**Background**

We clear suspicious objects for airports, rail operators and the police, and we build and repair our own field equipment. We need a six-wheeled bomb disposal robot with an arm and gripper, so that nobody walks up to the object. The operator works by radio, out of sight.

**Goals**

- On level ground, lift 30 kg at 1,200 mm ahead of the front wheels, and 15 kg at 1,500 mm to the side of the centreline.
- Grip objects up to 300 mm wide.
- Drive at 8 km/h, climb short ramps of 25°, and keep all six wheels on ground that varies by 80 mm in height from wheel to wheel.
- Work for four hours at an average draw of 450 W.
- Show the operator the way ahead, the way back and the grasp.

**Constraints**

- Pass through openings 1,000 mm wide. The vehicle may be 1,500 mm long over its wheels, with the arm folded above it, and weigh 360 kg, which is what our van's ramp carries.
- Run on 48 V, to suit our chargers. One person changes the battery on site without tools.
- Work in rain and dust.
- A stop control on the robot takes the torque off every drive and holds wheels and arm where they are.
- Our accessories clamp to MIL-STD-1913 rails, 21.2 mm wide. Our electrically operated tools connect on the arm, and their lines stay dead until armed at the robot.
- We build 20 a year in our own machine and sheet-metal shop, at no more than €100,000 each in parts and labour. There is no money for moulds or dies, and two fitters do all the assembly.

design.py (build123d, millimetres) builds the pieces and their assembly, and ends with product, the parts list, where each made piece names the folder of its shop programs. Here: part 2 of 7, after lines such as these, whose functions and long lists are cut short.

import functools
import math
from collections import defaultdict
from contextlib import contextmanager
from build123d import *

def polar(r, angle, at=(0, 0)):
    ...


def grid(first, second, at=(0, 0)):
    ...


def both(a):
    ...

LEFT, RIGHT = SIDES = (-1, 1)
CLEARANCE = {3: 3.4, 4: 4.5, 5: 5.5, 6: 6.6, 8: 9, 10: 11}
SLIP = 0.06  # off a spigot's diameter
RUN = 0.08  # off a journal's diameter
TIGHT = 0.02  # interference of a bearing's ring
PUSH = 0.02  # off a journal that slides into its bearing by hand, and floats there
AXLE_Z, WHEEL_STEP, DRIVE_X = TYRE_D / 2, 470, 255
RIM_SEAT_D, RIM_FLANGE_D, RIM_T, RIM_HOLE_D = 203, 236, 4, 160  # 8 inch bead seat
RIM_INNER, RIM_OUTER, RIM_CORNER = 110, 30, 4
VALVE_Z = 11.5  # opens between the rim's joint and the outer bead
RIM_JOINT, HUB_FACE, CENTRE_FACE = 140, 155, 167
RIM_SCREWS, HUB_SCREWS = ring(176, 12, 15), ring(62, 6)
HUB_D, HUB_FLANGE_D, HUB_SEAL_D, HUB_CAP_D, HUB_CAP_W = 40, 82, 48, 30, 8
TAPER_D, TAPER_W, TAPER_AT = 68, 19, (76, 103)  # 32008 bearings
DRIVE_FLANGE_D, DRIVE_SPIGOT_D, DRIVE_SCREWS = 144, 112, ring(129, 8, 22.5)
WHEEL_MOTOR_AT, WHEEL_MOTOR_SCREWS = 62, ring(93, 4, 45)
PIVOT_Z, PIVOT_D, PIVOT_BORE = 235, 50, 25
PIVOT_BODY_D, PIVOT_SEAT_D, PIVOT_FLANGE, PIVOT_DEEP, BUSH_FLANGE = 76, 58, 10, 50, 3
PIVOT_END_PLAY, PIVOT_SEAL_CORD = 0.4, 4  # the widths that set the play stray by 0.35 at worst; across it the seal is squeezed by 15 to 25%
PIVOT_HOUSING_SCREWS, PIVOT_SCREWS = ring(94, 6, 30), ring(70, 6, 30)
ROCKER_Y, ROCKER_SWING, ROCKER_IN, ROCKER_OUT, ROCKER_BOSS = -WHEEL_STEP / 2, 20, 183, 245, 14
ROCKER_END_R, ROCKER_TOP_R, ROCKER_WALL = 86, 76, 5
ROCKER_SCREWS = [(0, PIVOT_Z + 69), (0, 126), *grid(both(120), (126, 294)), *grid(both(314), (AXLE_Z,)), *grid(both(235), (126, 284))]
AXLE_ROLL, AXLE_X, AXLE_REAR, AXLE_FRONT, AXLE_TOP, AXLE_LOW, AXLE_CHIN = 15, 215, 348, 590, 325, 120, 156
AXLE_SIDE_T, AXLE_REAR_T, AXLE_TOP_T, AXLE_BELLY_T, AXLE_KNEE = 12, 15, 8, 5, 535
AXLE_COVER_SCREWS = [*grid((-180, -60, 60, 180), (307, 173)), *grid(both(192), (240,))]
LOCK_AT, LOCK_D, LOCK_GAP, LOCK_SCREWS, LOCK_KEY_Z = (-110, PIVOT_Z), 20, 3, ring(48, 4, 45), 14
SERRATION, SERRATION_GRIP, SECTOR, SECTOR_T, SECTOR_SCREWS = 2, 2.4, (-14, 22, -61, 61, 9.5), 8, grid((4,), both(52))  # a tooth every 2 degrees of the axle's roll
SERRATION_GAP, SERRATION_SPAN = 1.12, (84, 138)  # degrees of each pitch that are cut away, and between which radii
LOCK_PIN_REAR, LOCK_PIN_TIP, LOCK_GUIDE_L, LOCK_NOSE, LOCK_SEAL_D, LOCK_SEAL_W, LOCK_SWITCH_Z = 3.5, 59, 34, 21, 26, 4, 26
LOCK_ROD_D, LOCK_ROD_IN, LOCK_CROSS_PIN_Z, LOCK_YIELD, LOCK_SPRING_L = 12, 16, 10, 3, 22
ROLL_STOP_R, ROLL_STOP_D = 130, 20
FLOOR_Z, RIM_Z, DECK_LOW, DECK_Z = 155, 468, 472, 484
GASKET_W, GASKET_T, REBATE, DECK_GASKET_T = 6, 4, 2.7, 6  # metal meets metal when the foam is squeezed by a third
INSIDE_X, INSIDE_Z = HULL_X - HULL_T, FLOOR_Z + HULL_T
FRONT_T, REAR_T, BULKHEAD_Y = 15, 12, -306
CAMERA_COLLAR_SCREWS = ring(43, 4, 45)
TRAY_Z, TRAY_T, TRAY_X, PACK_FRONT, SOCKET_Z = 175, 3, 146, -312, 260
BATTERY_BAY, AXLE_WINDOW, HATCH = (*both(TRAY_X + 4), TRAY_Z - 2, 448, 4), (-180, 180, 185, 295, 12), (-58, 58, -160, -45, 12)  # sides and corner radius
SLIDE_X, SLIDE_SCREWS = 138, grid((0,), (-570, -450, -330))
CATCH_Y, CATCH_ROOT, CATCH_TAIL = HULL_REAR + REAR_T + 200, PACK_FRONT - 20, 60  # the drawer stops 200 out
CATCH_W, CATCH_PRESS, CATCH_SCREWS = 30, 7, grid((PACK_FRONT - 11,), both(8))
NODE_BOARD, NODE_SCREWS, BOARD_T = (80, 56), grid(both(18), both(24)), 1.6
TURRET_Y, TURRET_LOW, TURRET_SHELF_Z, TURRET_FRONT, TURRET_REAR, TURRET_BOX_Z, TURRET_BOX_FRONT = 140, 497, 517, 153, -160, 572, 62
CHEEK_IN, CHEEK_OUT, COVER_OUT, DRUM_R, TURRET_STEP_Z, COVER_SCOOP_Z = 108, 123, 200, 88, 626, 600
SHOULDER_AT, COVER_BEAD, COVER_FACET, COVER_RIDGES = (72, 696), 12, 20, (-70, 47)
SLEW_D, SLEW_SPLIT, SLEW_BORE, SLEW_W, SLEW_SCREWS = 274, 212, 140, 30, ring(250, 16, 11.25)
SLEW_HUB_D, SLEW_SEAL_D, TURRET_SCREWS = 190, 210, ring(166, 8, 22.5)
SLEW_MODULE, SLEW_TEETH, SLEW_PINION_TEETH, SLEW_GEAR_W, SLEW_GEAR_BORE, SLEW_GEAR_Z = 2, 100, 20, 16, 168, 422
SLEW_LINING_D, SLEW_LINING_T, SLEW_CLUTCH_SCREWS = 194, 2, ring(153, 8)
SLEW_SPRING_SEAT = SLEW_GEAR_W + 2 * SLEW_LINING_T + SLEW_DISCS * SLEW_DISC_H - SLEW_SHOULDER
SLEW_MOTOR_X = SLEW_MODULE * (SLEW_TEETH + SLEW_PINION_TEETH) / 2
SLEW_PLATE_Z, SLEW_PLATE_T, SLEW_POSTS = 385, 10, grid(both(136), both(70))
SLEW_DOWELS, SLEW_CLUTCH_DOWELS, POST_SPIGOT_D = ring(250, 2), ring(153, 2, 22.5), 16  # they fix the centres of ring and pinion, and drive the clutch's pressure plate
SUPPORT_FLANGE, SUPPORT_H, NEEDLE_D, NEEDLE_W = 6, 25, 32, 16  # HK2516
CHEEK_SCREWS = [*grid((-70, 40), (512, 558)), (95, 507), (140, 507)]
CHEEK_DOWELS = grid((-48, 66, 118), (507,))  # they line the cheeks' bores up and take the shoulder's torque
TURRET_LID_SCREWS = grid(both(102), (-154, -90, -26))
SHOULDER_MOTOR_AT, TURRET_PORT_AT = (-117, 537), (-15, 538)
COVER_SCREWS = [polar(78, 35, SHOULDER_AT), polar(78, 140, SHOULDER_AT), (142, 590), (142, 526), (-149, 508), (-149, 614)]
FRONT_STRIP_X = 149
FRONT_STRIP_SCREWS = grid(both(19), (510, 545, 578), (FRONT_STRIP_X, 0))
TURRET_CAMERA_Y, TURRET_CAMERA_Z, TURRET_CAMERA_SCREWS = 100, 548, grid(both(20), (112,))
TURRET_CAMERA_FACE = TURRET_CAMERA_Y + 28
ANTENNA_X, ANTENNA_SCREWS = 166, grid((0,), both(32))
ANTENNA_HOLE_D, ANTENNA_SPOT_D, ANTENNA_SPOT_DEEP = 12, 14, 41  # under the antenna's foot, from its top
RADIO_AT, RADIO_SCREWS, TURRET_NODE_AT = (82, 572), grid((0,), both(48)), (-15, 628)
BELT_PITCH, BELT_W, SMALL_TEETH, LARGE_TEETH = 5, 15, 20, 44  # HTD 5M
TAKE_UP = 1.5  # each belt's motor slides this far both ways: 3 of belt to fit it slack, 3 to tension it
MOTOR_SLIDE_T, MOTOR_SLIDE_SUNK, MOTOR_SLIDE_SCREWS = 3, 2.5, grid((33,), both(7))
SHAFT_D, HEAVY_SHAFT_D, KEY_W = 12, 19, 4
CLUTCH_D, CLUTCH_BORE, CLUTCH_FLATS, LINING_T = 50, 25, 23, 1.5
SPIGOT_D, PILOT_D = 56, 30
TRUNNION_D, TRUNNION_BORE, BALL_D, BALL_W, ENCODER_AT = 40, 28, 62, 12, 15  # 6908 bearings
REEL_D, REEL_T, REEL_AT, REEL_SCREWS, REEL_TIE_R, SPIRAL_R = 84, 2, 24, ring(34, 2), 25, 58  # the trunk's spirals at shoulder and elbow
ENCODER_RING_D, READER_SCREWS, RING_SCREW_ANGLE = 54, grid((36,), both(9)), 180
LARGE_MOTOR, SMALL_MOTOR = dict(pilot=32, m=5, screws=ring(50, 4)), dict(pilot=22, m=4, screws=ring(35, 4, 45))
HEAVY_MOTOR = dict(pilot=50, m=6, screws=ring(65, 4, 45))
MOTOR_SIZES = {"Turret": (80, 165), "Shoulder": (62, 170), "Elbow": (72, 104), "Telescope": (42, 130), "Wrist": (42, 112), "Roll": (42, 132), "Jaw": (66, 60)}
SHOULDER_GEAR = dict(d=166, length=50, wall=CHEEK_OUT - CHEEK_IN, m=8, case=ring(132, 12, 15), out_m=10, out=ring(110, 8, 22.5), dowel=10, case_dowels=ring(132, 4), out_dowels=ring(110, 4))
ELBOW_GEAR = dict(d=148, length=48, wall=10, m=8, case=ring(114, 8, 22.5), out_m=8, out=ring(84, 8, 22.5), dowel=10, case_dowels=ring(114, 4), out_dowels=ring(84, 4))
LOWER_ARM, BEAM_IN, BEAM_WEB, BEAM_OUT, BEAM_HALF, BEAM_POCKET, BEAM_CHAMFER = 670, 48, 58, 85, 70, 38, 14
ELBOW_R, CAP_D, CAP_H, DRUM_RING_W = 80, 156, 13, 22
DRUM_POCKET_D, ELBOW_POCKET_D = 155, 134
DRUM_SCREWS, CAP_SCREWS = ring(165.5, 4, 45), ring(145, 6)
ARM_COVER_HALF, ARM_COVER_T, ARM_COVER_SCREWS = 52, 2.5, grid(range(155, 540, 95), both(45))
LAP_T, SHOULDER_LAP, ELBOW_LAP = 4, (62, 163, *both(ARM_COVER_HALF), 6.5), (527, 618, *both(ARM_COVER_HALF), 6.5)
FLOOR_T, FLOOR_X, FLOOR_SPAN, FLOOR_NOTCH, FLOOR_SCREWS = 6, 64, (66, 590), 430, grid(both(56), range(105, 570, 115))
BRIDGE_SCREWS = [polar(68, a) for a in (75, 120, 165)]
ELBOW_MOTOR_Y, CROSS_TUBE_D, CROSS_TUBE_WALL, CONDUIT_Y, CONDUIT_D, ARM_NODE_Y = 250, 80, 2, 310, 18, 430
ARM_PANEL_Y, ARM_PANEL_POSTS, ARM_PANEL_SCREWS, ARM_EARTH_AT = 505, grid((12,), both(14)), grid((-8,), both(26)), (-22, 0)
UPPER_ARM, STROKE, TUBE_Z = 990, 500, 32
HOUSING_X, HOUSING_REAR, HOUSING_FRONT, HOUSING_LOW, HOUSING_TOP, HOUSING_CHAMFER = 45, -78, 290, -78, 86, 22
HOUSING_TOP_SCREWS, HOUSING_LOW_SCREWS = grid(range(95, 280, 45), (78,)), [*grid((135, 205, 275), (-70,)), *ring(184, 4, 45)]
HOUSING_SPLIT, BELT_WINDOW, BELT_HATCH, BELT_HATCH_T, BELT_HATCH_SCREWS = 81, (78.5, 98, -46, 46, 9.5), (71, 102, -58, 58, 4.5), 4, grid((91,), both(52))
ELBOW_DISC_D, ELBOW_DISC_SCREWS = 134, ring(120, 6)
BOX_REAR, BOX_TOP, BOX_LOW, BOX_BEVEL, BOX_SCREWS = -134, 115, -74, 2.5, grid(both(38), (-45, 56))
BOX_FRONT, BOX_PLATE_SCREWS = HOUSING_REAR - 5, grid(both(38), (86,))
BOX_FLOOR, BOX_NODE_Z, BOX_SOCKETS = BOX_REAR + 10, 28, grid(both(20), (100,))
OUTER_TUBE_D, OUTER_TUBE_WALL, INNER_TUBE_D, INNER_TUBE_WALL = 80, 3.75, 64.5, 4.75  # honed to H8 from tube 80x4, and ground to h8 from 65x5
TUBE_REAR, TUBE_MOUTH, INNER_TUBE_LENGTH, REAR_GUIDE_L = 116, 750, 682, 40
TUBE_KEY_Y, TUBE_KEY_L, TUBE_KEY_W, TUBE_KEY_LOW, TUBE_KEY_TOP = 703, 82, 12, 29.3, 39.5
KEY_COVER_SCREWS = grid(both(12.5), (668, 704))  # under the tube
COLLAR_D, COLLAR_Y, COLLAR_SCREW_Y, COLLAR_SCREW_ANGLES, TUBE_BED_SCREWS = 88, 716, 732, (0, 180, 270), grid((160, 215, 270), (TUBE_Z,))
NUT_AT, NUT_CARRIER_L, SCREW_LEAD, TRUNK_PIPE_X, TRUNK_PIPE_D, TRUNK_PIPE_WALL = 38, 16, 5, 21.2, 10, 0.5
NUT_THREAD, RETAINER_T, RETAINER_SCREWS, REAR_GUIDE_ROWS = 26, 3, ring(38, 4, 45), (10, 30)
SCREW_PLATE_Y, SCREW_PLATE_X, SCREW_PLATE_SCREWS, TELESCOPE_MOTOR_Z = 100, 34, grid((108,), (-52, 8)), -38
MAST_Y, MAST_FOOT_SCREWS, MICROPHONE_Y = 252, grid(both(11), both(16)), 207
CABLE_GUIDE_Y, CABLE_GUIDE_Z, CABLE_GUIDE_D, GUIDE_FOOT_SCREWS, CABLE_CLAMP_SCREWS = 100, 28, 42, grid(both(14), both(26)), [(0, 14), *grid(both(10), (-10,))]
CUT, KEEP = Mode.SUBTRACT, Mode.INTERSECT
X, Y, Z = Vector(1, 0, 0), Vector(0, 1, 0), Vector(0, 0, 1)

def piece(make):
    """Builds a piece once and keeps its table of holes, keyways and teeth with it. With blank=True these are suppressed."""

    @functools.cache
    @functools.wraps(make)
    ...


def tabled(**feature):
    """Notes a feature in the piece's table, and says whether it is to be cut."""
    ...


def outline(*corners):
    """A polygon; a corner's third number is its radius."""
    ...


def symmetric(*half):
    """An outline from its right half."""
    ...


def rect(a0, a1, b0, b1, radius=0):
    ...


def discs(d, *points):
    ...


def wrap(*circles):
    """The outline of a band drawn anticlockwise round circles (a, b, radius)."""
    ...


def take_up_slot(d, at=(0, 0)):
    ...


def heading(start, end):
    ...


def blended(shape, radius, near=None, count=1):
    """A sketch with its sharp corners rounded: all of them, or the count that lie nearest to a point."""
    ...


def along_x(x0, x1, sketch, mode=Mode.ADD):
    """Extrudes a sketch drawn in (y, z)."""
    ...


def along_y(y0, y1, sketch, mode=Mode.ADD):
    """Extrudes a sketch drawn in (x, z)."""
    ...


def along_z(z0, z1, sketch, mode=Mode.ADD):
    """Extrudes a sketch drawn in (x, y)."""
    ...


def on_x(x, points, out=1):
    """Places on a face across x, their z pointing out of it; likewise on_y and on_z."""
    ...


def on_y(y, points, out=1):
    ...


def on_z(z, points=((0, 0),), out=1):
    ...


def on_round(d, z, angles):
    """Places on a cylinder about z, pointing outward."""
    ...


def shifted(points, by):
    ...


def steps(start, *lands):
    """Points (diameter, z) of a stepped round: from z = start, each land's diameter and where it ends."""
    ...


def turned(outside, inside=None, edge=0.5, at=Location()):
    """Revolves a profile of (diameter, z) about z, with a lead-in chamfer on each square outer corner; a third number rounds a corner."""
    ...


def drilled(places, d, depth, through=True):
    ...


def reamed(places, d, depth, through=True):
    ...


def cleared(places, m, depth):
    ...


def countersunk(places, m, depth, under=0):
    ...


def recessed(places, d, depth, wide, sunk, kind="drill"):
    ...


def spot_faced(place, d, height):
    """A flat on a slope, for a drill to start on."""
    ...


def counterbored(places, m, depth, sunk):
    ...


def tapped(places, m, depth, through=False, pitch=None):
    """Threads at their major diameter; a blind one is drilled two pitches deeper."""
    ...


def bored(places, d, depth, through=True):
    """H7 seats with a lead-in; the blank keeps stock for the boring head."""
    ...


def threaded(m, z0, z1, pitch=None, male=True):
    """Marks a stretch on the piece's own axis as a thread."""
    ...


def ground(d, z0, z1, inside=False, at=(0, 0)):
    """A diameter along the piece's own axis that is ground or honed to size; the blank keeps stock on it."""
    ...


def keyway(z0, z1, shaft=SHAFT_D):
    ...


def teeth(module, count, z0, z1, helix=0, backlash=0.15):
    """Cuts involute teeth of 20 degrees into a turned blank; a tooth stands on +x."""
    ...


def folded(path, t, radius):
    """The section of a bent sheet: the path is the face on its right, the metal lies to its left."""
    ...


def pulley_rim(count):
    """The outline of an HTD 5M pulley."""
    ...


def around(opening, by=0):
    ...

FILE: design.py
@piece
def make_battery_slide():
    lip, middle = TRAY_X - SLIDE_X + 0.3, SLIDE_SCREWS[1][1]
    with BuildPart() as slide:
        along_y(-138, 138, outline((-10, INSIDE_Z), (15, INSIDE_Z), (15, TRAY_Z + 12), (lip, TRAY_Z + 12), (lip, TRAY_Z), (-10, TRAY_Z)))
        for end in SIDES:  # lead-ins
            along_z(TRAY_Z, TRAY_Z + 12, outline((lip, end * 106), (lip + 4, end * 126), (15, end * 126), (15, end * 138), (lip, end * 138)), CUT)
            along_x(-10, 15, outline((end * 134, TRAY_Z), (end * 138, TRAY_Z - 4), (end * 138, TRAY_Z)), CUT)
        counterbored(on_z(TRAY_Z, shifted(SLIDE_SCREWS, (0, -middle))), 4, TRAY_Z - INSIDE_Z, 8)
    return slide.part


@piece
def make_battery_catch():  # its step meets the rear frame until a hand in the pack's grip presses the tail
    x = TRAY_X - 1
    with BuildPart() as catch:
        along_z(*both(CATCH_W / 2), folded([(x, PACK_FRONT - 4), (x, CATCH_ROOT), (x + 10, CATCH_Y + 0.8), (x - 3, CATCH_Y + 0.8), (x - 3, CATCH_Y - CATCH_TAIL)], 0.8, 3.2))
        cleared(on_x(x + 0.8, CATCH_SCREWS), 4, 0.8)
    return catch.part


# ---------------------------------------------------------------- Suspension


@piece
def make_pivot_housing():
    with BuildPart() as housing:
        turned(steps(-PIVOT_DEEP, (PIVOT_BODY_D, 0), (112, PIVOT_FLANGE)), steps(-PIVOT_DEEP, (PIVOT_SEAT_D, PIVOT_FLANGE)))
        tapped(on_z(PIVOT_FLANGE, PIVOT_HOUSING_SCREWS), 8, PIVOT_FLANGE, True)
    return housing.part


@piece
def make_pivot_bush():
    with BuildPart() as bush:
        turned(steps(-22, (PIVOT_SEAT_D + 0.05, 0), (PIVOT_BODY_D, BUSH_FLANGE)), steps(-22, (PIVOT_D, BUSH_FLANGE)))
    return bush.part


@piece
def make_pivot_shaft():
    shoulder = -(ROCKER_BOSS + PIVOT_FLANGE + PIVOT_DEEP + 2 * BUSH_FLANGE + PIVOT_END_PLAY)
    with BuildPart() as shaft:
        turned(steps(shoulder - 17, (40, shoulder - 3), (37.5, shoulder), (PIVOT_D - RUN, 0), (88, 8)), steps(shoulder - 17, (PIVOT_BORE, 8)))
        threaded(40, shoulder - 17, shoulder - 3, 1.5)
        cleared(on_z(8, PIVOT_SCREWS), 8, 8)
    return shaft.part


@piece
def make_thrust_washer():
    with BuildPart() as washer:
        turned(steps(0, (72, 4)), steps(0, (40.2, 4)))
    return washer.part


def rocker_outline(inset=0):
    return wrap((-WHEEL_STEP / 2, AXLE_Z, ROCKER_END_R - inset), (WHEEL_STEP / 2, AXLE_Z, ROCKER_END_R - inset), (0, PIVOT_Z, ROCKER_TOP_R - inset))


@piece
def make_rocker():
    with BuildPart() as rocker:
        along_x(ROCKER_IN, ROCKER_OUT, rocker_outline())
        along_x(ROCKER_IN + ROCKER_WALL, ROCKER_OUT, blended(rocker_outline(ROCKER_WALL) - discs(16, *ROCKER_SCREWS), 10), CUT)
        along_x(ROCKER_IN, ROCKER_IN + ROCKER_BOSS, discs(96, (0, PIVOT_Z)))
        bored(on_x(ROCKER_IN + ROCKER_BOSS, [(0, PIVOT_Z)]), PIVOT_D, ROCKER_BOSS)
        tapped(on_x(ROCKER_IN, shifted(PIVOT_SCREWS, (0, PIVOT_Z)), -1), 8, ROCKER_BOSS, True)
        tapped(on_x(ROCKER_OUT, ROCKER_SCREWS), 6, 14)
    return rocker.part


@piece
def make_rocker_lid():
    t = DRIVE_X - ROCKER_OUT
    with BuildPart() as lid:
        along_x(ROCKER_OUT, DRIVE_X, rocker_outline())
        counterbored(on_x(DRIVE_X, ROCKER_SCREWS), 6, t, 4)
        for y in both(WHEEL_STEP / 2):
            bored(on_x(DRIVE_X, [(y, AXLE_Z)]), DRIVE_SPIGOT_D, t)
            tapped(on_x(DRIVE_X, shifted(DRIVE_SCREWS, (y, AXLE_Z))), 6, t, True)
    return lid.part


@piece
def make_axle_side():
    with BuildPart() as side:
        box = outline((AXLE_REAR, AXLE_LOW), (AXLE_KNEE, AXLE_LOW, 13), (AXLE_FRONT, AXLE_CHIN), (638, 164, 14), (634, 280, 60), (600, AXLE_TOP, 14), (AXLE_REAR, AXLE_TOP))
        windows = wrap((615, 186, 12), (613, 212, 10)) + discs(24, (614, 248)) + wrap((612, 280, 9), (607, 294, 5))
        along_x(0, AXLE_SIDE_T, box - windows - discs(DRIVE_SPIGOT_D + 0.4, (WHEEL_STEP, AXLE_Z)))
        tapped(on_x(AXLE_SIDE_T, shifted(DRIVE_SCREWS, (WHEEL_STEP, AXLE_Z))), 6, AXLE_SIDE_T, True)
    return side.part


@piece
def make_axle_back():
    with BuildPart() as back:
        along_y(AXLE_REAR, AXLE_REAR + AXLE_REAR_T, rect(*both(AXLE_X - AXLE_SIDE_T), AXLE_LOW + AXLE_BELLY_T, AXLE_TOP - AXLE_TOP_T))
        with BuildSketch(Plane.XZ.offset(-AXLE_REAR)):  # the stop pin's pocket
            SlotArc(Edge.make_three_point_arc(*[polar(ROLL_STOP_R, a, (0, PIVOT_Z)) for a in (-AXLE_ROLL, 0, AXLE_ROLL)]), ROLL_STOP_D + 0.6)
        extrude(amount=-11, mode=CUT)
        along_y(AXLE_REAR + ROCKER_BOSS, AXLE_REAR + AXLE_REAR_T, discs(92, (0, PIVOT_Z)), CUT)
        bored(on_y(AXLE_REAR + ROCKER_BOSS, [(0, PIVOT_Z)]), PIVOT_D, ROCKER_BOSS)
        tapped(on_y(AXLE_REAR, shifted(PIVOT_SCREWS, (0, PIVOT_Z)), -1), 8, ROCKER_BOSS, True)
        along_y(AXLE_REAR, AXLE_REAR + SECTOR_T, Pos(*LOCK_AT) * around(SECTOR, 0.1), CUT)  # the lock sector's bed
        tapped(on_y(AXLE_REAR + SECTOR_T, shifted(SECTOR_SCREWS, LOCK_AT), -1), 6, AXLE_REAR_T - SECTOR_T, True)
    return back.part


@piece
def make_axle_top():
    with BuildPart() as top:
        along_z(AXLE_TOP - AXLE_TOP_T, AXLE_TOP, rect(*both(AXLE_X - AXLE_SIDE_T), AXLE_REAR, AXLE_FRONT))
        tapped(on_z(AXLE_TOP, [(165, WHEEL_STEP)]), 12, AXLE_TOP_T, True, 1.5)
    return top.part


@piece
def make_axle_belly():
    with BuildPart() as belly:
        along_x(*both(AXLE_X - AXLE_SIDE_T), folded([(AXLE_REAR, AXLE_LOW), (AXLE_KNEE, AXLE_LOW), (AXLE_FRONT, AXLE_CHIN)], AXLE_BELLY_T, 8))
    return belly.part


@piece
def make_axle_frame():
    with BuildPart() as frame:
        along_y(AXLE_FRONT - 8, AXLE_FRONT, rect(*both(AXLE_X - AXLE_SIDE_T), AXLE_CHIN + 4.2, AXLE_TOP - AXLE_TOP_T) - around(AXLE_WINDOW))
        along_y(AXLE_FRONT - REBATE, AXLE_FRONT, around(AXLE_WINDOW, GASKET_W + 0.5), CUT)
        tapped(on_y(AXLE_FRONT, AXLE_COVER_SCREWS), 5, 8, True)
    return frame.part


@piece
def make_axle_cover():
    with BuildPart() as cover:
        along_y(AXLE_FRONT, AXLE_FRONT + 4, rect(*both(AXLE_X - AXLE_SIDE_T - 2), AXLE_CHIN + 8, AXLE_TOP - 6, 5))
        cleared(on_y(AXLE_FRONT + 4, AXLE_COVER_SCREWS), 5, 4)
    return cover.part


@piece
def make_tow_ear():
    with BuildPart() as ear:
        along_x(-5, 5, outline((-50, 0), (50, 0), (40, 56, 36), (-34, 56, 36)) - wrap((-6, 28, 15), (10, 28, 15)))
    return ear.part


@piece
def make_tool_lug():
    with BuildPart() as lug:
        along_y(-17, 17, symmetric((22, 0), (22, 56, 21)))
        drilled(on_y(17, [(0, 33)]), 25, 34)
        drilled(on_x(22, [(0, 33)]), 8, 44)
    return lug.part


@piece
def make_axle_spacer():
    length = DRIVE_X - AXLE_X
    with BuildPart() as spacer:
        turned(steps(-length - 5, (DRIVE_SPIGOT_D, -length), (DRIVE_FLANGE_D, 0)), steps(-length - 5, (105, -6), (DRIVE_SPIGOT_D, 0)))
        cleared(on_z(0, DRIVE_SCREWS), 6, length)
    return spacer.part


@piece
def make_axle_stop_pin():
    with BuildPart() as pin:
        turned(steps(-FRONT_T - 18, (16, 0), (40, 12), (ROLL_STOP_D, 22)))
        threaded(16, -FRONT_T - 18, 4 - FRONT_T)
        drilled(on_round(40, 6, (0,)), 6, 10, False)  # for a tommy bar
    return pin.part


@piece
def make_lock_guide():
    with BuildPart() as guide:
        turned(steps(-LOCK_NOSE, (30, 0), (62, LOCK_GUIDE_L)), steps(-LOCK_NOSE, (LOCK_SEAL_D, LOCK_SEAL_W - LOCK_NOSE), (LOCK_D, LOCK_GUIDE_L)))
        cleared(on_z(LOCK_GUIDE_L, LOCK_SCREWS), 6, LOCK_GUIDE_L)
        reamed(on_round(62, LOCK_KEY_Z, (0,)), 5, 22)
        tapped(on_round(62, LOCK_SWITCH_Z, (90,)), 5, 22, True, 0.5)
    return guide.part


def serrations(face, angles):
    """Square slots whose flanks point at the axle's pivot: a load on such teeth doesn't push the pin back."""
    for angle in angles:
        flanks = [[polar(r, 180 + angle + a, (-LOCK_AT[0], 0)) for r in SERRATION_SPAN] for a in both(SERRATION_GAP / 2)]
        if tabled(kind="slot", flanks=flanks, floor=face - SERRATION_GRIP):
            along_z(face - SERRATION_GRIP, face, outline(*flanks[0], *flanks[1][::-1]), CUT)


@piece
def make_lock_pin():
    with BuildPart() as pin:
        d = ground(LOCK_D - RUN, LOCK_PIN_REAR, LOCK_PIN_TIP)
        turned(steps(LOCK_PIN_REAR, (d, LOCK_PIN_TIP)), edge=(d - LOCK_D) / 2 + 0.5)
        along_x(7.3, LOCK_D, wrap((0, 13, 2.55), (0, 24, 2.55)), CUT)  # a dowel in this groove keeps the teeth in line
        serrations(LOCK_PIN_TIP, [SERRATION * (k + 0.5) for k in range(-3, 3)])
        drilled(on_z(0, out=-1), LOCK_ROD_D + 0.2, LOCK_ROD_IN + LOCK_SPRING_L, False)
        drilled(on_round(LOCK_D + 1, LOCK_CROSS_PIN_Z + LOCK_YIELD / 2, (90,)), 4 + LOCK_YIELD, LOCK_D + 1)  # the rod's cross pin travels in this hole
    return pin.part


@piece
def make_lock_sector():
    with BuildPart() as sector:
        along_z(0, SECTOR_T, around(SECTOR))
        serrations(SECTOR_T, range(-AXLE_ROLL - 5, AXLE_ROLL + 6, SERRATION))
        countersunk(on_z(SECTOR_T, SECTOR_SCREWS), 6, SECTOR_T)
    return sector.part


# ---------------------------------------------------------------- Wheels


@piece
def make_drive_housing():
    with BuildPart() as housing:
        turned(steps(-5, (DRIVE_SPIGOT_D - SLIP, 0), (DRIVE_FLANGE_D, 8), (114, WHEEL_MOTOR_AT + 10), (80, 134)),
               steps(-5, (105, WHEEL_MOTOR_AT), (TAPER_D - TIGHT, TAPER_AT[0] + TAPER_W), (61, TAPER_AT[1]), (TAPER_D - TIGHT, 134)))
        cleared(on_z(0, DRIVE_SCREWS, -1), 6, 8)
        cleared(on_z(WHEEL_MOTOR_AT + 10, WHEEL_MOTOR_SCREWS), 6, 10)
    return housing.part


@piece
def make_wheel_hub():
    start = TAPER_AT[0] - 11
    with BuildPart() as hub:
        turned(steps(start, (HUB_D + TIGHT, TAPER_AT[1] + TAPER_W), (HUB_SEAL_D, HUB_FACE - 13), (HUB_FLANGE_D - SLIP, HUB_FACE)), steps(start, (HEAVY_SHAFT_D, start + 36), (27, HUB_FACE - HUB_CAP_W), (HUB_CAP_D, HUB_FACE)))
        threaded(HUB_D, start, TAPER_AT[0] + 1, 1.5)
        keyway(start, start + 36, HEAVY_SHAFT_D)
        tapped(on_z(HUB_FACE, HUB_SCREWS), 10, 13, True)
    return hub.part


@piece
def make_rim_half(depth):
    with BuildPart() as rim:
        section = folded([(RIM_HOLE_D / 2, 0), (RIM_SEAT_D / 2, 0), (RIM_SEAT_D / 2, depth - RIM_T), (RIM_FLANGE_D / 2, depth - RIM_T)], RIM_T, RIM_CORNER)
        revolve(Plane.XZ * section, Axis.Z)
        cleared(on_z(0, RIM_SCREWS, -1), 6, RIM_T)
        if depth == RIM_OUTER:
            tapped(on_round(RIM_SEAT_D, VALVE_Z, (0,)), 5, RIM_T + 0.2, True)
    return rim.part


@piece
def make_wheel_centre():
    seat = RIM_JOINT - RIM_T
    with BuildPart() as centre:
        turned([*steps(seat - 10, (187, seat), (RIM_HOLE_D - 0.6, seat + 10)), (116, CENTRE_FACE)],
               [(140, seat - 10), (100, HUB_FACE - 6), *steps(HUB_FACE - 6, (HUB_FLANGE_D, HUB_FACE), (20, CENTRE_FACE))])
        with BuildSketch(Plane.XY.offset(seat + 13)):  # twelve flutes leave twelve ribs
            with PolarLocations(74, 12, 15):
                SlotOverall(44, 21)
        extrude(amount=20, mode=CUT)
        tapped(on_z(seat - 10, RIM_SCREWS, -1), 6, 10, True)
        cleared(on_z(CENTRE_FACE, HUB_SCREWS), 10, CENTRE_FACE - HUB_FACE)
    return centre.part


# ---------------------------------------------------------------- Turret


@piece
def make_turret_hub():
    low = DECK_LOW - 2
    with BuildPart() as hub:
        turned(steps(low - 5, (SLEW_BORE - SLIP, low), (SLEW_HUB_D, TURRET_LOW), (70 - SLIP, TURRET_LOW + 5)), steps(low - 5, (128, TURRET_LOW - 6), (56, TURRET_LOW + 5)))
        cleared(on_z(TURRET_LOW, TURRET_SCREWS), 8, TURRET_LOW - low)
    return hub.part


@piece
def make_slew_gear():
    with BuildPart() as gear:
        turned(steps(0, (SLEW_MODULE * (SLEW_TEETH + 2), SLEW_GEAR_W)), steps(0, (ground(SLEW_GEAR_BORE, 0, SLEW_GEAR_W, True), SLEW_GEAR_W)), edge=0)
        teeth(SLEW_MODULE, SLEW_TEETH, 0, SLEW_GEAR_W)
    return gear.part


@piece
def make_pinion(module, count, width, bore):
    with BuildPart() as pinion:
        turned(steps(0, (module * (count + 2), width)), steps(0, (bore, width)), edge=0)
        keyway(0, width, bore)
        teeth(module, count, 0, width)
    return pinion.part


@piece
def make_lining(d, bore, t):
    with BuildPart() as lining:
        along_z(0, t, discs(d) - discs(bore + 0.4))
    return lining.part


@piece
def make_slew_pressure_plate():
    with BuildPart() as plate:
        turned(steps(-24, (TRUNNION_D - PUSH, -19), (46, -8), (SLEW_LINING_D, 0), (SLEW_GEAR_BORE - RUN, 18.5), (SLEW_BORE - SLIP, 28.5)), steps(-24, (TRUNNION_BORE, -2), (128, 28.5)))
        drilled(on_z(18.5, SLEW_CLUTCH_DOWELS), 6.25, 9, False)  # the pilot centres the plate; the dowels only drive it
        recessed(on_z(-8, SLEW_CLUTCH_SCREWS, -1), 8.5, 26.5, 19, 8 + SLEW_SPRING_SEAT)
    return plate.part


@piece
def make_slew_motor_plate():  # its middle hole clears the turning encoder ring by 2 all round
    top = SLEW_PLATE_Z + SLEW_PLATE_T
    with BuildPart() as plate:
        along_z(SLEW_PLATE_Z, top, rect(-152, 160, -86, 86, 14) - discs(ENCODER_RING_D + 4) - discs(18, (34, -36)) - rect(-118, -56, -55, 55, 12))
        bored(on_z(top, [(SLEW_MOTOR_X, 0)]), HEAVY_MOTOR["pilot"], SLEW_PLATE_T)
        cleared(on_z(top, shifted(HEAVY_MOTOR["screws"], (SLEW_MOTOR_X, 0))), HEAVY_MOTOR["m"], SLEW_PLATE_T)
        bored(on_z(top, SLEW_POSTS), POST_SPIGOT_D, 3.5, False)
        cleared(on_z(top, SLEW_POSTS), 8, SLEW_PLATE_T)
        tapped(on_z(top, READER_SCREWS), 3, SLEW_PLATE_T, True)
    return plate.part


@piece
def make_slew_post():
    length = DECK_LOW - SLEW_PLATE_Z - SLEW_PLATE_T
    with BuildPart() as post:
        turned(steps(-3, (POST_SPIGOT_D - PUSH, 0), (24, length), (POST_SPIGOT_D - PUSH, length + 3)))
        tapped(on_z(length + 3) + on_z(-3, out=-1), 8, 21)
    return post.part


@piece
def make_pinion_support():  # its needle bearing takes the tooth force right under the pinion
    with BuildPart() as support:
        turned(steps(-7, (HEAVY_MOTOR["pilot"] - PUSH, 0), (83, SUPPORT_FLANGE), (44, SUPPORT_H)), steps(-7, (27, SUPPORT_H - NEEDLE_W), (NEEDLE_D - 2 * TIGHT, SUPPORT_H)))  # R6, as a drawn cup wants in light alloy
        countersunk(on_z(SUPPORT_FLANGE, HEAVY_MOTOR["screws"]), HEAVY_MOTOR["m"], SUPPORT_FLANGE)
    return support.part


@piece
def make_turret_body():
    floor, shelf = TURRET_LOW + 6, TURRET_SHELF_Z
    with BuildPart() as body:
        along_x(*both(CHEEK_IN), outline((TURRET_REAR, TURRET_LOW), (TURRET_FRONT, TURRET_LOW), (TURRET_FRONT, shelf), (TURRET_BOX_FRONT, shelf), (TURRET_BOX_FRONT, TURRET_BOX_Z), (TURRET_REAR, TURRET_BOX_Z)))
        along_z(shelf, TURRET_BOX_Z, rect(-96, 96, TURRET_REAR + 6, TURRET_BOX_FRONT - 6, 10), CUT)
        along_z(floor, shelf, rect(-96, 96, TURRET_REAR + 6, -88, 10), CUT)
        along_x(-CHEEK_IN, -80, discs(66, SHOULDER_MOTOR_AT), CUT)
        along_x(*both(CHEEK_IN), discs(32, TURRET_PORT_AT), CUT)
        bored(on_z(TURRET_LOW, out=-1), 70, 20)
        cleared(on_z(TURRET_LOW, TURRET_SCREWS, -1), 8, 20)
        counterbored(on_z(TURRET_LOW, TURRET_CAMERA_SCREWS, -1), 4, 20, 8)
        drilled(on_y(TURRET_BOX_FRONT, [(0, TURRET_CAMERA_Z)]), 10, 6)
        tapped(on_z(TURRET_BOX_Z, TURRET_LID_SCREWS), 4, 9)
        for side in SIDES:
            tapped(on_x(side * CHEEK_IN, [p for p in CHEEK_SCREWS if p[1] < shelf], side), 8, 14)
            tapped(on_x(side * CHEEK_IN, [p for p in CHEEK_SCREWS if p[1] > shelf], side), 8, 12, True)
            reamed(on_x(side * CHEEK_IN, CHEEK_DOWELS, side), 12, 16, False)
    return body.part


@piece
def make_turret_lid():
    with BuildPart() as lid:
        along_z(TURRET_BOX_Z, TURRET_BOX_Z + 3, rect(*both(CHEEK_IN - 0.5), TURRET_REAR, TURRET_BOX_FRONT, 2))
        cleared(on_z(TURRET_BOX_Z + 3, TURRET_LID_SCREWS), 4, 3)
    return lid.part


@piece
def make_turret_camera_housing():
    low = TURRET_SHELF_Z
    with BuildPart() as housing:
        along_y(TURRET_CAMERA_Y, TURRET_CAMERA_FACE, symmetric((29, low), (29, TURRET_CAMERA_Z + 18), (18, TURRET_CAMERA_Z + 29)) - discs(26, (0, TURRET_CAMERA_Z)))
        tapped(on_y(TURRET_CAMERA_FACE, shifted(CAMERA_COLLAR_SCREWS, (0, TURRET_CAMERA_Z))), 4, 12)
        tapped(on_z(low, TURRET_CAMERA_SCREWS, -1), 4, 10)
    return housing.part


SLOPE = 140  # where the cheek's back leaves the drum


def cheek_outline():
    """The turret from the side: a drum over an upright front, and a back that slopes down to a step."""
    leave = polar(DRUM_R, SLOPE, SHOULDER_AT)
    box = outline((TURRET_REAR, TURRET_LOW), (TURRET_FRONT, TURRET_LOW), (TURRET_FRONT, SHOULDER_AT[1]), leave, (*polar(152, SLOPE + 90, leave), 14), (TURRET_REAR, TURRET_STEP_Z))
    return blended(box + discs(2 * DRUM_R, SHOULDER_AT), 10, (TURRET_FRONT, SHOULDER_AT[1]))


def reducer_seat(gear, face, centre):
    """On the left wall of a joint: the reducer's spigot bore and its ring of screws and dowels."""
    bored(on_x(-face, [centre], -1), SPIGOT_D, gear["wall"])
    countersunk(on_x(-face, shifted(gear["case"], centre), -1), gear["m"], gear["wall"])
    reamed(on_x(-face, shifted(gear["case_dowels"], centre), -1), gear["dowel"], gear["wall"])


def motor_slots(face, centre, toward, wall):
    """A large motor slides along its belt on its pilot, and its screws clamp it in slots."""
    for d, at in ((LARGE_MOTOR["pilot"] + 0.1, (0, 0)), *[(CLEARANCE[LARGE_MOTOR["m"]], at) for at in LARGE_MOTOR["screws"]]):
        along_x(-face, wall - face, Pos(*centre) * Rot(0, 0, heading(centre, toward)) * take_up_slot(d, at), CUT)


def motor_slide_outline(play=0):
    """x runs along the belt."""
    r, run = MOTOR_SIZES["Wrist"][0] / 2 + play, TAKE_UP * (play > 0)
    return discs(2 * r, (-run, 0)) + outline((-run, -r), (2 * r + run, -r, 6.5), (2 * r + run, r, 6.5), (-run, r))


@piece
def make_motor_slide():  # carries a small motor, whose own screws lie under its pulley
    with BuildPart() as slide:
        along_z(0, MOTOR_SLIDE_T, motor_slide_outline() - discs(SMALL_MOTOR["pilot"] + 0.2) - [take_up_slot(CLEARANCE[4], at) for at in MOTOR_SLIDE_SCREWS])
        countersunk(on_z(MOTOR_SLIDE_T, SMALL_MOTOR["screws"]), SMALL_MOTOR["m"], MOTOR_SLIDE_T)
    return slide.part


def bearing_seat(face, centre, wall):
    """On the right wall of a joint: the bearing's seat with its shoulder, and the encoder head's screws."""
    along_x(face, face + wall, discs(BALL_D - 5, centre), CUT)
    bored(on_x(face, [centre], -1), BALL_D - TIGHT / 2, BALL_W, False)
    tapped(on_x(face + wall, shifted(READER_SCREWS, centre)), 3, 7)

@piece
def make_cheek(side):
    t = CHEEK_OUT - CHEEK_IN
    with BuildPart() as cheek:
        along_x(side * CHEEK_IN, side * CHEEK_OUT, cheek_outline() - discs(32, TURRET_PORT_AT))
        if side == LEFT:
            reducer_seat(SHOULDER_GEAR, CHEEK_OUT, SHOULDER_AT)
            motor_slots(CHEEK_OUT, SHOULDER_MOTOR_AT, SHOULDER_AT, t)
        else:
            bearing_seat(CHEEK_IN, SHOULDER_AT, t)
            tapped(on_x(CHEEK_OUT, shifted([p[::-1] for p in NODE_SCREWS], TURRET_NODE_AT)), 3, 7)
            tapped(on_x(CHEEK_OUT, shifted(RADIO_SCREWS, RADIO_AT)), 4, 9)
        countersunk(on_x(side * CHEEK_OUT, CHEEK_SCREWS, side), 8, t)
        reamed(on_x(side * CHEEK_OUT, CHEEK_DOWELS, side), 12, t)
        tapped(on_x(side * CHEEK_OUT, COVER_SCREWS, side), 5, 11)
    return cheek.part


def cheek_back():
    """The place on the cheek's sloping back that carries the antenna."""
    middle = polar(88, SLOPE + 90, polar(DRUM_R, SLOPE, SHOULDER_AT))
    return Location(Plane((0, *middle), x_dir=X, z_dir=(0, *polar(1, SLOPE))))


@piece
def make_cheek_cover(side):
    with BuildPart() as cover:
        along_x(CHEEK_OUT, COVER_OUT, cheek_outline())
        # The drum's rim is rounded, and the rounding runs out in the facets
        fillet([edge for edge in cover.edges().group_by(Axis.X)[-1] if edge.center().Y > TURRET_REAR + 1 and edge.center().Z > TURRET_LOW + 1], COVER_BEAD)
        # Facets: the rear one over the whole height, the front one under the drum
        along_z(TURRET_LOW, 800, outline((COVER_OUT, COVER_RIDGES[0]), (COVER_OUT - COVER_FACET, TURRET_REAR), (COVER_OUT, TURRET_REAR)), CUT)
        scoop = outline((COVER_OUT, TURRET_LOW - 5), (COVER_OUT, COVER_SCOOP_Z, 12), (COVER_OUT + 30, 670), (COVER_OUT + 30, TURRET_LOW - 5))
        extrude(Plane.XZ.offset(-COVER_RIDGES[1]) * scoop, 125, dir=(-COVER_FACET, TURRET_FRONT - COVER_RIDGES[1], 0), mode=CUT)
        room = outline((-155, 520, 9.5), (-137, 502, 9.5), (131, 502, 9.5), (131, 604), (148, 620, 9.5), (148, 716, 9.5), (118, 738), (104, 770, 9.5), (46, 772, 9.5), (22, 736), (-6, 720, 9.5), (-84, 627), (-134, 622, 9.5), (-155, 600, 9.5))
        along_x(CHEEK_OUT, COVER_OUT - 25, room, CUT)
        along_x(CHEEK_OUT, COVER_OUT - 5, outline((-66, 508, 9.5), (50, 508, 9.5), (50, 645), (130, 668, 9.5), (130, 718, 9.5), (98, 757, 9.5), (48, 757, 9.5), (-66, 636, 9.5)), CUT)
        if side == LEFT:
            mirror(about=Plane.YZ, mode=Mode.REPLACE)
        counterbored(on_x(side * COVER_OUT, COVER_SCREWS, side), 5, COVER_OUT - CHEEK_OUT, 26)
        tapped(on_y(TURRET_FRONT, [(side * x, z) for x, z in FRONT_STRIP_SCREWS]), 3, 6)
        for x, z in FRONT_STRIP_SCREWS:
            tapped(on_y(TURRET_REAR, [(side * x, z)], -1), 3, 5, z > 520)
        seat = Pos(side * ANTENNA_X, 0, 0) * cheek_back()
        tapped([seat * p for p in on_z(0, ANTENNA_SCREWS)], 4, 7)
        flat = seat * antenna_seat() * Pos(0, 0, -ANTENNA_SPOT_DEEP)
        spot_faced(flat, ANTENNA_SPOT_D, 18)
        drilled([flat], ANTENNA_HOLE_D, 20)
    return cover.part


@piece
def make_front_strip():
    with BuildPart() as strip:
        along_y(TURRET_FRONT, TURRET_FRONT + 2, rect(FRONT_STRIP_X - 29, FRONT_STRIP_X + 29, TURRET_LOW + 2, 600, 3))
        cleared(on_y(TURRET_FRONT + 2, FRONT_STRIP_SCREWS), 3, 2)
    return strip.part


def antenna_seat():
    """The top of the antenna's foot, level on the robot, in the foot's coordinates."""
    return Rot(90 - SLOPE, 0, 0) * Pos(0, -7, 24)


@piece
def make_antenna_foot():
    top = [tuple((antenna_seat() * Pos(0, y, 0)).position)[1:] for y in both(15)]
    with BuildPart() as foot:
        along_x(-14, 14, outline((-38, 0), (38, 0), (38, 4), (top[1][0], 4, 3.5), top[1], top[0], (-22, 4, 3.5), (-38, 4)))
        tapped([antenna_seat()], 12, 40, True, 1)
        cleared(on_z(0, ANTENNA_SCREWS, -1), 4, 4)
    return foot.part


# ---------------------------------------------------------------- Slip clutch of shoulder, elbow and wrist


@piece
def make_clutch_hub():
    with BuildPart() as hub:
        turned(steps(1, (CLUTCH_D, 4), (CLUTCH_BORE, 26)), steps(1, (SHAFT_D, 26)))
        threaded(CLUTCH_BORE, 26, 16, 1.5)
        for side in SIDES:  # flats turn the pressure plate, so that a slip can't undo the nut
            along_z(12, 26, rect(-8, 8, side * CLUTCH_FLATS / 2, side * CLUTCH_BORE), CUT)
        keyway(1, 26)
    return hub.part


@piece
def make_clutch_pulley():
    with BuildPart() as pulley:
        along_z(2, 19, pulley_rim(LARGE_TEETH))
        along_z(2, 5.5, discs(CLUTCH_D + 3), CUT)
        along_z(11.5, 19, discs(CLUTCH_D + 3), CUT)
        bored(on_z(11.5), CLUTCH_BORE + 0.1, 6)
    return pulley.part


@piece
def make_pressure_plate():
    with BuildPart() as plate:
        along_z(0, 2.5, discs(CLUTCH_D) - (discs(CLUTCH_BORE + 0.4) & rect(*both(CLUTCH_BORE), *both(CLUTCH_FLATS / 2 + 0.2))))
    return plate.part


# ---------------------------------------------------------------- Lower arm

ELBOW_AT = (LOWER_ARM, 0)


def lap_screws(lap):
    return [p for p in ARM_COVER_SCREWS if lap[0] < p[0] < lap[1]]


@piece
def make_beam(side):
    web, motor = BEAM_WEB - BEAM_IN, (ELBOW_MOTOR_Y, 0)
    with BuildPart() as beam:
        along_x(BEAM_IN, BEAM_OUT, blended(rect(0, LOWER_ARM, *both(BEAM_HALF)) + discs(2 * DRUM_R) + discs(2 * ELBOW_R, ELBOW_AT), 12))
        for edge in both(BEAM_HALF + 12):  # a stopped chamfer along each outer edge
            with BuildSketch(Plane.YZ.offset(BEAM_OUT - BEAM_CHAMFER - 1)):
                with Locations((LOWER_ARM / 2 + 8, edge)):
                    SlotCenterToCenter(LOWER_ARM - 144, 22)
            extrude(amount=BEAM_CHAMFER + 2, taper=-45, mode=CUT)
        along_x(BEAM_WEB, BEAM_OUT, rect(0 if side == RIGHT else SHOULDER_LAP[1], LOWER_ARM, *both(BEAM_POCKET), 10) + discs(ELBOW_POCKET_D, ELBOW_AT), CUT)
        along_x(BEAM_WEB, BEAM_OUT, discs(DRUM_POCKET_D if side == RIGHT else SHOULDER_GEAR["d"] + 2), CUT)
        for lap in (ELBOW_LAP, SHOULDER_LAP) if side == RIGHT else (ELBOW_LAP,):
            along_x(BEAM_OUT - LAP_T, BEAM_OUT, around(lap, 0.2), CUT)
        along_x(BEAM_IN, FLOOR_X + 0.3, rect(FLOOR_SPAN[0] - 7, FLOOR_SPAN[1] + 7, BEAM_HALF - FLOOR_T, BEAM_HALF + 20, 6.5), CUT)
        if side == LEFT:
            mirror(about=Plane.YZ, mode=Mode.REPLACE)
        along_x(side * BEAM_IN, side * (BEAM_IN + 2), discs(CROSS_TUBE_D + 0.4, motor) + discs(CONDUIT_D + 0.2, (CONDUIT_Y, 0)), CUT)
        drilled(on_x(side * BEAM_WEB, [(CONDUIT_Y, 0)], side), CONDUIT_D - 2 * CROSS_TUBE_WALL, web)
        if side == LEFT:
            bored(on_x(-BEAM_WEB, [(0, 0)], -1), PILOT_D, web)
            countersunk(on_x(-BEAM_IN, SHOULDER_GEAR["out"]), SHOULDER_GEAR["out_m"], web)
            reamed(on_x(-BEAM_IN, SHOULDER_GEAR["out_dowels"]), SHOULDER_GEAR["dowel"], web)
            reducer_seat(ELBOW_GEAR, BEAM_WEB, ELBOW_AT)
            motor_slots(BEAM_WEB, motor, ELBOW_AT, web - 2)
        else:
            along_x(BEAM_IN, BEAM_WEB, discs(CROSS_TUBE_D - 2 * CROSS_TUBE_WALL, motor), CUT)
            along_x(BEAM_WEB, BEAM_IN + 15, discs(90, ELBOW_AT))
            bearing_seat(BEAM_IN, ELBOW_AT, 15)
            countersunk(on_x(BEAM_WEB, BRIDGE_SCREWS), 5, web)
            tapped(on_x(BEAM_IN, shifted(NODE_SCREWS, (ARM_NODE_Y, 0)), -1), 3, web, True)
        lapped = lap_screws(ELBOW_LAP) + lap_screws(SHOULDER_LAP) * (side == RIGHT)
        tapped(on_x(side * (BEAM_OUT - LAP_T), lapped, side), 4, 11)
        screws = [*ARM_COVER_SCREWS, *DRUM_SCREWS * (side == RIGHT), *shifted(CAP_SCREWS, ELBOW_AT)]
        tapped(on_x(side * BEAM_OUT, [p for p in screws if p not in lapped and (abs(p[1]) > BEAM_POCKET or p[0] > LOWER_ARM)], side), 4, 15)
        tapped(on_z(BEAM_HALF - FLOOR_T, [p for p in FLOOR_SCREWS if p[0] * side > 0]), 5, 12)
    return beam.part


@piece
def make_arm_floor():
    with BuildPart() as floor:
        along_z(BEAM_HALF - FLOOR_T, BEAM_HALF, rect(*both(FLOOR_X), *FLOOR_SPAN, 2) - wrap((0, FLOOR_NOTCH + BEAM_IN, BEAM_IN), (0, LOWER_ARM, BEAM_IN)))
        countersunk(on_z(BEAM_HALF, FLOOR_SCREWS), 5, FLOOR_T)
    return floor.part


@piece
def make_drum_bridge():
    with BuildPart() as bridge:
        along_x(*both(BEAM_IN), (discs(2 * DRUM_R) - discs(122)) & outline((0, 0), polar(150, 52), polar(150, 128), polar(150, 205)))
        along_y(-DRUM_R, 0, discs(2 * BEAM_IN - 12, (0, -40)), CUT)
        tapped(on_x(BEAM_IN, BRIDGE_SCREWS), 5, 12)
    return bridge.part


@piece
def make_cross_tube(d):
    with BuildPart() as tube:
        along_x(*both(BEAM_IN + 2), discs(d) - discs(d - 2 * CROSS_TUBE_WALL))
    return tube.part


@piece
def make_arm_cover(side):
    with BuildPart() as cover:
        along_x(side * BEAM_OUT, side * (BEAM_OUT + ARM_COVER_T), rect(SHOULDER_LAP[1] - 18, ELBOW_LAP[0] + 18, *both(ARM_COVER_HALF), 6))
        cleared(on_x(side * BEAM_OUT, ARM_COVER_SCREWS, -side), 4, ARM_COVER_T)
        if side == LEFT:
            cleared(on_x(-BEAM_OUT, shifted(ARM_PANEL_SCREWS, (ARM_PANEL_Y, 0))), 4, ARM_COVER_T)
            drilled(on_x(-BEAM_OUT, shifted(ARM_PANEL_POSTS, (ARM_PANEL_Y, 0))), 12, ARM_COVER_T)
    return cover.part


@piece
def make_lap_plate(lap):  # lies flush in the beam under the ends of cover and cap, so that both seal on an unbroken land
    with BuildPart() as plate:
        along_x(0, LAP_T, around(lap) - (discs(ELBOW_POCKET_D, ELBOW_AT) if lap == ELBOW_LAP else discs(DRUM_POCKET_D + 0.2)))
        cleared(on_x(LAP_T, lap_screws(lap)), 4, LAP_T)
        if lap == ELBOW_LAP:
            tapped(on_x(LAP_T, shifted([min(CAP_SCREWS)], ELBOW_AT)), 4, LAP_T, True)
    return plate.part


@piece
def make_terminal_panel():
    with BuildPart() as panel:
        along_z(0, 10, rect(-35, 35, -36, 36, 8))
        chamfer(panel.edges().group_by(Axis.Z)[-1], 3)
        tapped(on_z(10, ARM_PANEL_POSTS), 8, 10, True)
        tapped(on_z(0, ARM_PANEL_SCREWS, -1), 4, 7)
        tapped(on_z(10, [ARM_EARTH_AT]), 4, 10, True)
    return panel.part


def journal(face, gap, length=REEL_AT):
    """The lands of a hollow trunnion: a shoulder across the joint's gap, then the seat of bearing and encoder ring."""
    return (46, face + gap), (TRUNNION_D - PUSH, face + gap + length)


@piece
def make_shoulder_trunnion():
    lands = journal(DRUM_RING_W, CHEEK_IN - BEAM_OUT - DRUM_RING_W)
    with BuildPart() as trunnion:
        turned(steps(-4, (DRUM_POCKET_D - SLIP, 0), (2 * DRUM_R, DRUM_RING_W), *lands), steps(-4, (146, DRUM_RING_W - 9), (TRUNNION_BORE, lands[1][1])))
        counterbored(on_z(DRUM_RING_W, DRUM_SCREWS), 4, DRUM_RING_W, 10)
        tapped(on_z(lands[1][1], REEL_SCREWS), 3, 7)
    return trunnion.part


@piece
def make_elbow_cap():
    with BuildPart() as cap:
        turned([(CAP_D, 0), (CAP_D, CAP_H, 4), (0, CAP_H)], [(ELBOW_POCKET_D, 0), (ELBOW_POCKET_D, CAP_H - 3), (0, CAP_H - 3)], edge=0)
        counterbored(on_z(CAP_H, CAP_SCREWS), 4, CAP_H, 4)
    return cap.part


# ---------------------------------------------------------------- Upper arm and telescope


@piece
def make_elbow_housing(side, rear=HOUSING_REAR, front=HOUSING_FRONT):
    def own(places):
        return [at for at in places if rear <= at.position.Y <= front]

    with BuildPart() as half:
        along_y(rear, front, outline((0, HOUSING_LOW), (HOUSING_X, HOUSING_LOW), (HOUSING_X, HOUSING_TOP - HOUSING_CHAMFER), (HOUSING_X - HOUSING_CHAMFER, HOUSING_TOP), (0, HOUSING_TOP)))
        along_y(TUBE_REAR, HOUSING_FRONT, discs(OUTER_TUBE_D, (0, TUBE_Z)), CUT)
        along_x(0, SCREW_PLATE_X, outline((73, -63, 7), (HOUSING_FRONT - 6, -63, 7), (HOUSING_FRONT - 6, -13, 7), (TUBE_REAR + 8, -13), (TUBE_REAR + 8, 62), (73, 62, 7),
                                          (73, 27, 7), (78, 12, 20), (78, -12, 20), (73, -27, 7)), CUT)
        along_x(0, OUTER_TUBE_D / 2 + 1, rect(TUBE_REAR - 2, TUBE_REAR + 14, -21, 62, 7), CUT)  # run-out of the tube's bed
        along_x(0, 30, rect(TUBE_REAR - 10, TUBE_REAR + 14, 30, 74, 7), CUT)
        if side == LEFT:
            along_x(0, HOUSING_X, discs(ELBOW_GEAR["d"] + 2), CUT)
            along_x(HOUSING_X - HOUSING_CHAMFER, HOUSING_X, discs(26, *shifted(HOUSING_TOP_SCREWS, (0, 5))), CUT)
            along_x(SCREW_PLATE_X, HOUSING_X, around(BELT_WINDOW), CUT)
            along_x(HOUSING_X - BELT_HATCH_T, HOUSING_X, around(BELT_HATCH), CUT)
            mirror(about=Plane.YZ, mode=Mode.REPLACE)
            counterbored(own(on_x(-HOUSING_X, HOUSING_TOP_SCREWS + HOUSING_LOW_SCREWS, -1)), 5, HOUSING_X, HOUSING_X - 15)
            tapped(own(on_x(BELT_HATCH_T - HOUSING_X, BELT_HATCH_SCREWS, -1)), 4, HOUSING_X - BELT_HATCH_T - SCREW_PLATE_X, True)
        else:
            along_x(10, HOUSING_X, discs(106), CUT)
            bored(on_x(HOUSING_X, [(0, 0)]), ELBOW_DISC_D, 7, False)
            bored(on_x(10, [(0, 0)]), PILOT_D, 10)
            cleared(on_x(0, ELBOW_GEAR["out"], -1), ELBOW_GEAR["out_m"], 10)
            reamed(on_x(0, ELBOW_GEAR["out_dowels"], -1), ELBOW_GEAR["dowel"], 10)
            tapped(on_x(HOUSING_X - 7, ELBOW_DISC_SCREWS), 5, 11)
            tapped(on_x(0, HOUSING_TOP_SCREWS + HOUSING_LOW_SCREWS, -1), 5, 12)
            drilled(on_y(HOUSING_REAR, [(22, TUBE_Z)], -1), 23.5, 156, False)  # cable way
        countersunk(own(on_x(side * HOUSING_X, SCREW_PLATE_SCREWS, side)), 5, HOUSING_X - SCREW_PLATE_X)
        countersunk(own(on_x(side * HOUSING_X, TUBE_BED_SCREWS, side)), 4, HOUSING_X - OUTER_TUBE_D / 2 + 0.5, 0.5)
        tapped(own(on_y(HOUSING_REAR, [p for p in BOX_SCREWS if p[0] * side > 0], -1)), 4, 11.5)
        top = [*shifted(MAST_FOOT_SCREWS, (0, MAST_Y)), *grid(both(14), (MICROPHONE_Y,))]
        for points, depth in ((top, 9.5), (shifted(GUIDE_FOOT_SCREWS, (0, CABLE_GUIDE_Y)), 8)):
            tapped(own(on_z(HOUSING_TOP, [p for p in points if p[0] * side > 0])), 5, depth)
    return half.part


@piece
def make_belt_hatch():
    with BuildPart() as hatch:
        along_x(-HOUSING_X, BELT_HATCH_T - HOUSING_X, blended(around(BELT_HATCH, -0.3) - discs(ELBOW_GEAR["d"] + 2), 3))
        countersunk(on_x(-HOUSING_X, BELT_HATCH_SCREWS, -1), 4, BELT_HATCH_T)
    return hatch.part


@piece
def make_trunnion(d, gap, screws, reel=False):
    lands = journal(0, gap, REEL_AT if reel else 22)
    with BuildPart() as trunnion:
        turned(steps(-7, (d - SLIP, 0), *lands), steps(-7, (TRUNNION_BORE, lands[1][1])))
        countersunk(on_z(0, screws), 5, 7)
        if reel:
            tapped(on_z(lands[1][1], REEL_SCREWS), 3, 7)
    return trunnion.part


@piece
def make_cable_reel():  # turns with a trunnion, holds the inner end of the trunk's spiral and keeps it off the encoder
    with BuildPart() as reel:
        along_z(0, REEL_T, discs(REEL_D) - discs(TRUNNION_BORE - 3))
        countersunk(on_z(REEL_T, REEL_SCREWS), 3, REEL_T)
    return reel.part


@piece
def make_bearing_spacer():  # between a trunnion bearing's inner ring and the encoder ring
    with BuildPart() as spacer:
        turned(steps(BALL_W, (46, ENCODER_AT + 0.9)), steps(BALL_W, (TRUNNION_D + 0.1, ENCODER_AT + 0.9)), edge=0.3)
    return spacer.part


@piece
def make_elbow_box():
    with BuildPart() as box:
        along_x(*both(HOUSING_X), outline((BOX_FRONT, BOX_LOW), (BOX_FRONT, BOX_TOP), (BOX_REAR, BOX_TOP, 10), (BOX_REAR, -35, 40), (BOX_REAR + 14, BOX_LOW, 10)))
        chamfer([edge for side in (0, -1) for edge in box.edges().group_by(Axis.X)[side].sort_by(Axis.Y)[:-1]], BOX_BEVEL)
        along_y(BOX_REAR + 20, BOX_FRONT, blended(rect(-41, 41, BOX_LOW + 4, BOX_TOP - 4) - discs(14, *BOX_SCREWS, *BOX_PLATE_SCREWS), 6.5), CUT)
        along_y(BOX_FLOOR, BOX_FRONT, rect(-30.5, 30.5, -40, BOX_TOP - 8, 9.5), CUT)
        counterbored(on_y(BOX_REAR, BOX_SCREWS, -1), 4, BOX_FRONT - BOX_REAR, 16)
        tapped(on_y(BOX_FLOOR, [(b, BOX_NODE_Z + a) for a, b in NODE_SCREWS]), 3, 6)
        tapped(on_y(BOX_FRONT, BOX_PLATE_SCREWS), 4, 9)
    return box.part


@piece
def make_elbow_box_plate():  # shuts the box where it stands above the housing
    t = HOUSING_REAR - BOX_FRONT
    with BuildPart() as plate:
        along_y(BOX_FRONT, HOUSING_REAR, rect(*both(HOUSING_X), BOX_LOW, BOX_TOP) - symmetric((30, -62, 6), (30, 8), (37, 15), (37, 44), (30, 51), (30, 72, 8)))
        cleared(on_y(HOUSING_REAR, BOX_SCREWS + BOX_PLATE_SCREWS), 4, t)
        tapped(on_y(HOUSING_REAR, BOX_SOCKETS), 16, t, True, 1.5)
    return plate.part


@piece
def make_screw_plate():
    half = MOTOR_SIZES["Telescope"][0] / 2 + 0.2
    with BuildPart() as plate:
        along_y(SCREW_PLATE_Y, TUBE_REAR, rect(*both(SCREW_PLATE_X), -62, 60) - rect(22.5, 50, -26, -12, 4.5))
        along_y(SCREW_PLATE_Y, TUBE_REAR, discs(23, (0, TUBE_Z)), CUT)
        bored(on_y(TUBE_REAR, [(0, TUBE_Z)]), 28 - TIGHT, 12, False)
        along_y(SCREW_PLATE_Y, TUBE_REAR - 8, rect(16, 50, TUBE_Z - 8, TUBE_Z + 8, 6.5), CUT)
        drilled(on_y(TUBE_REAR, [(TRUNK_PIPE_X, TUBE_Z)]), TRUNK_PIPE_D + 0.1, 8)
        along_y(SCREW_PLATE_Y, TUBE_REAR, wrap((0, -90, half), (0, TELESCOPE_MOTOR_Z + TAKE_UP, half)), CUT)
        along_y(SCREW_PLATE_Y, SCREW_PLATE_Y + MOTOR_SLIDE_SUNK, rect(*both(half), -90, TELESCOPE_MOTOR_Z + 2 * half + TAKE_UP, 6.5), CUT)
        tapped(on_y(SCREW_PLATE_Y + MOTOR_SLIDE_SUNK, [(b, TELESCOPE_MOTOR_Z + a) for a, b in MOTOR_SLIDE_SCREWS], -1), 4, 8)
        tapped(on_y(TUBE_REAR, shifted(RETAINER_SCREWS, (0, TUBE_Z))), 4, 10.5)
        for side in SIDES:
            low, high = on_x(side * SCREW_PLATE_X, SCREW_PLATE_SCREWS, side)
            tapped([low], 5, SCREW_PLATE_X - half, True)  # through to the motor's slot
            tapped([high], 5, 11)
    return plate.part


@piece
def make_bearing_retainer():  # takes the ball screw's pull
    with BuildPart() as retainer:
        along_z(0, RETAINER_T, discs(50) - discs(24) - rect(TRUNK_PIPE_X - 5.5, 40, -5.5, 5.5, 3))
        cleared(on_z(RETAINER_T, RETAINER_SCREWS), 4, RETAINER_T)
    return retainer.part


@piece
def make_screw_spacer():
    with BuildPart() as spacer:
        turned(steps(0, (17, 5)), steps(0, (SHAFT_D + 0.1, 5)), edge=0.3)
    return spacer.part


def key_slot(play=0):
    """The slot for the telescope's key, under the tube; the tube's pieces lie along their own z, with +y downward."""
    return around((*both(TUBE_KEY_W / 2), TUBE_KEY_Y - TUBE_KEY_L / 2, TUBE_KEY_Y + TUBE_KEY_L / 2, 3.2), -play / 2)


@piece
def make_outer_tube():
    with BuildPart() as tube:
        along_z(TUBE_REAR, TUBE_MOUTH, discs(OUTER_TUBE_D) - discs(ground(GUIDE_D, TUBE_REAR, TUBE_MOUTH, True)))
        along_y(TUBE_KEY_LOW, OUTER_TUBE_D, key_slot(), CUT)
        tapped(on_round(OUTER_TUBE_D, COLLAR_SCREW_Y, COLLAR_SCREW_ANGLES), 4, OUTER_TUBE_WALL + 0.5, True)
        tapped(on_y(OUTER_TUBE_D / 2, KEY_COVER_SCREWS), 4, 7.5, True)
        tapped([at for z, _ in TUBE_BED_SCREWS for at in on_round(OUTER_TUBE_D, z, (0, 180))], 4, OUTER_TUBE_WALL + 0.5, True)
    return tube.part
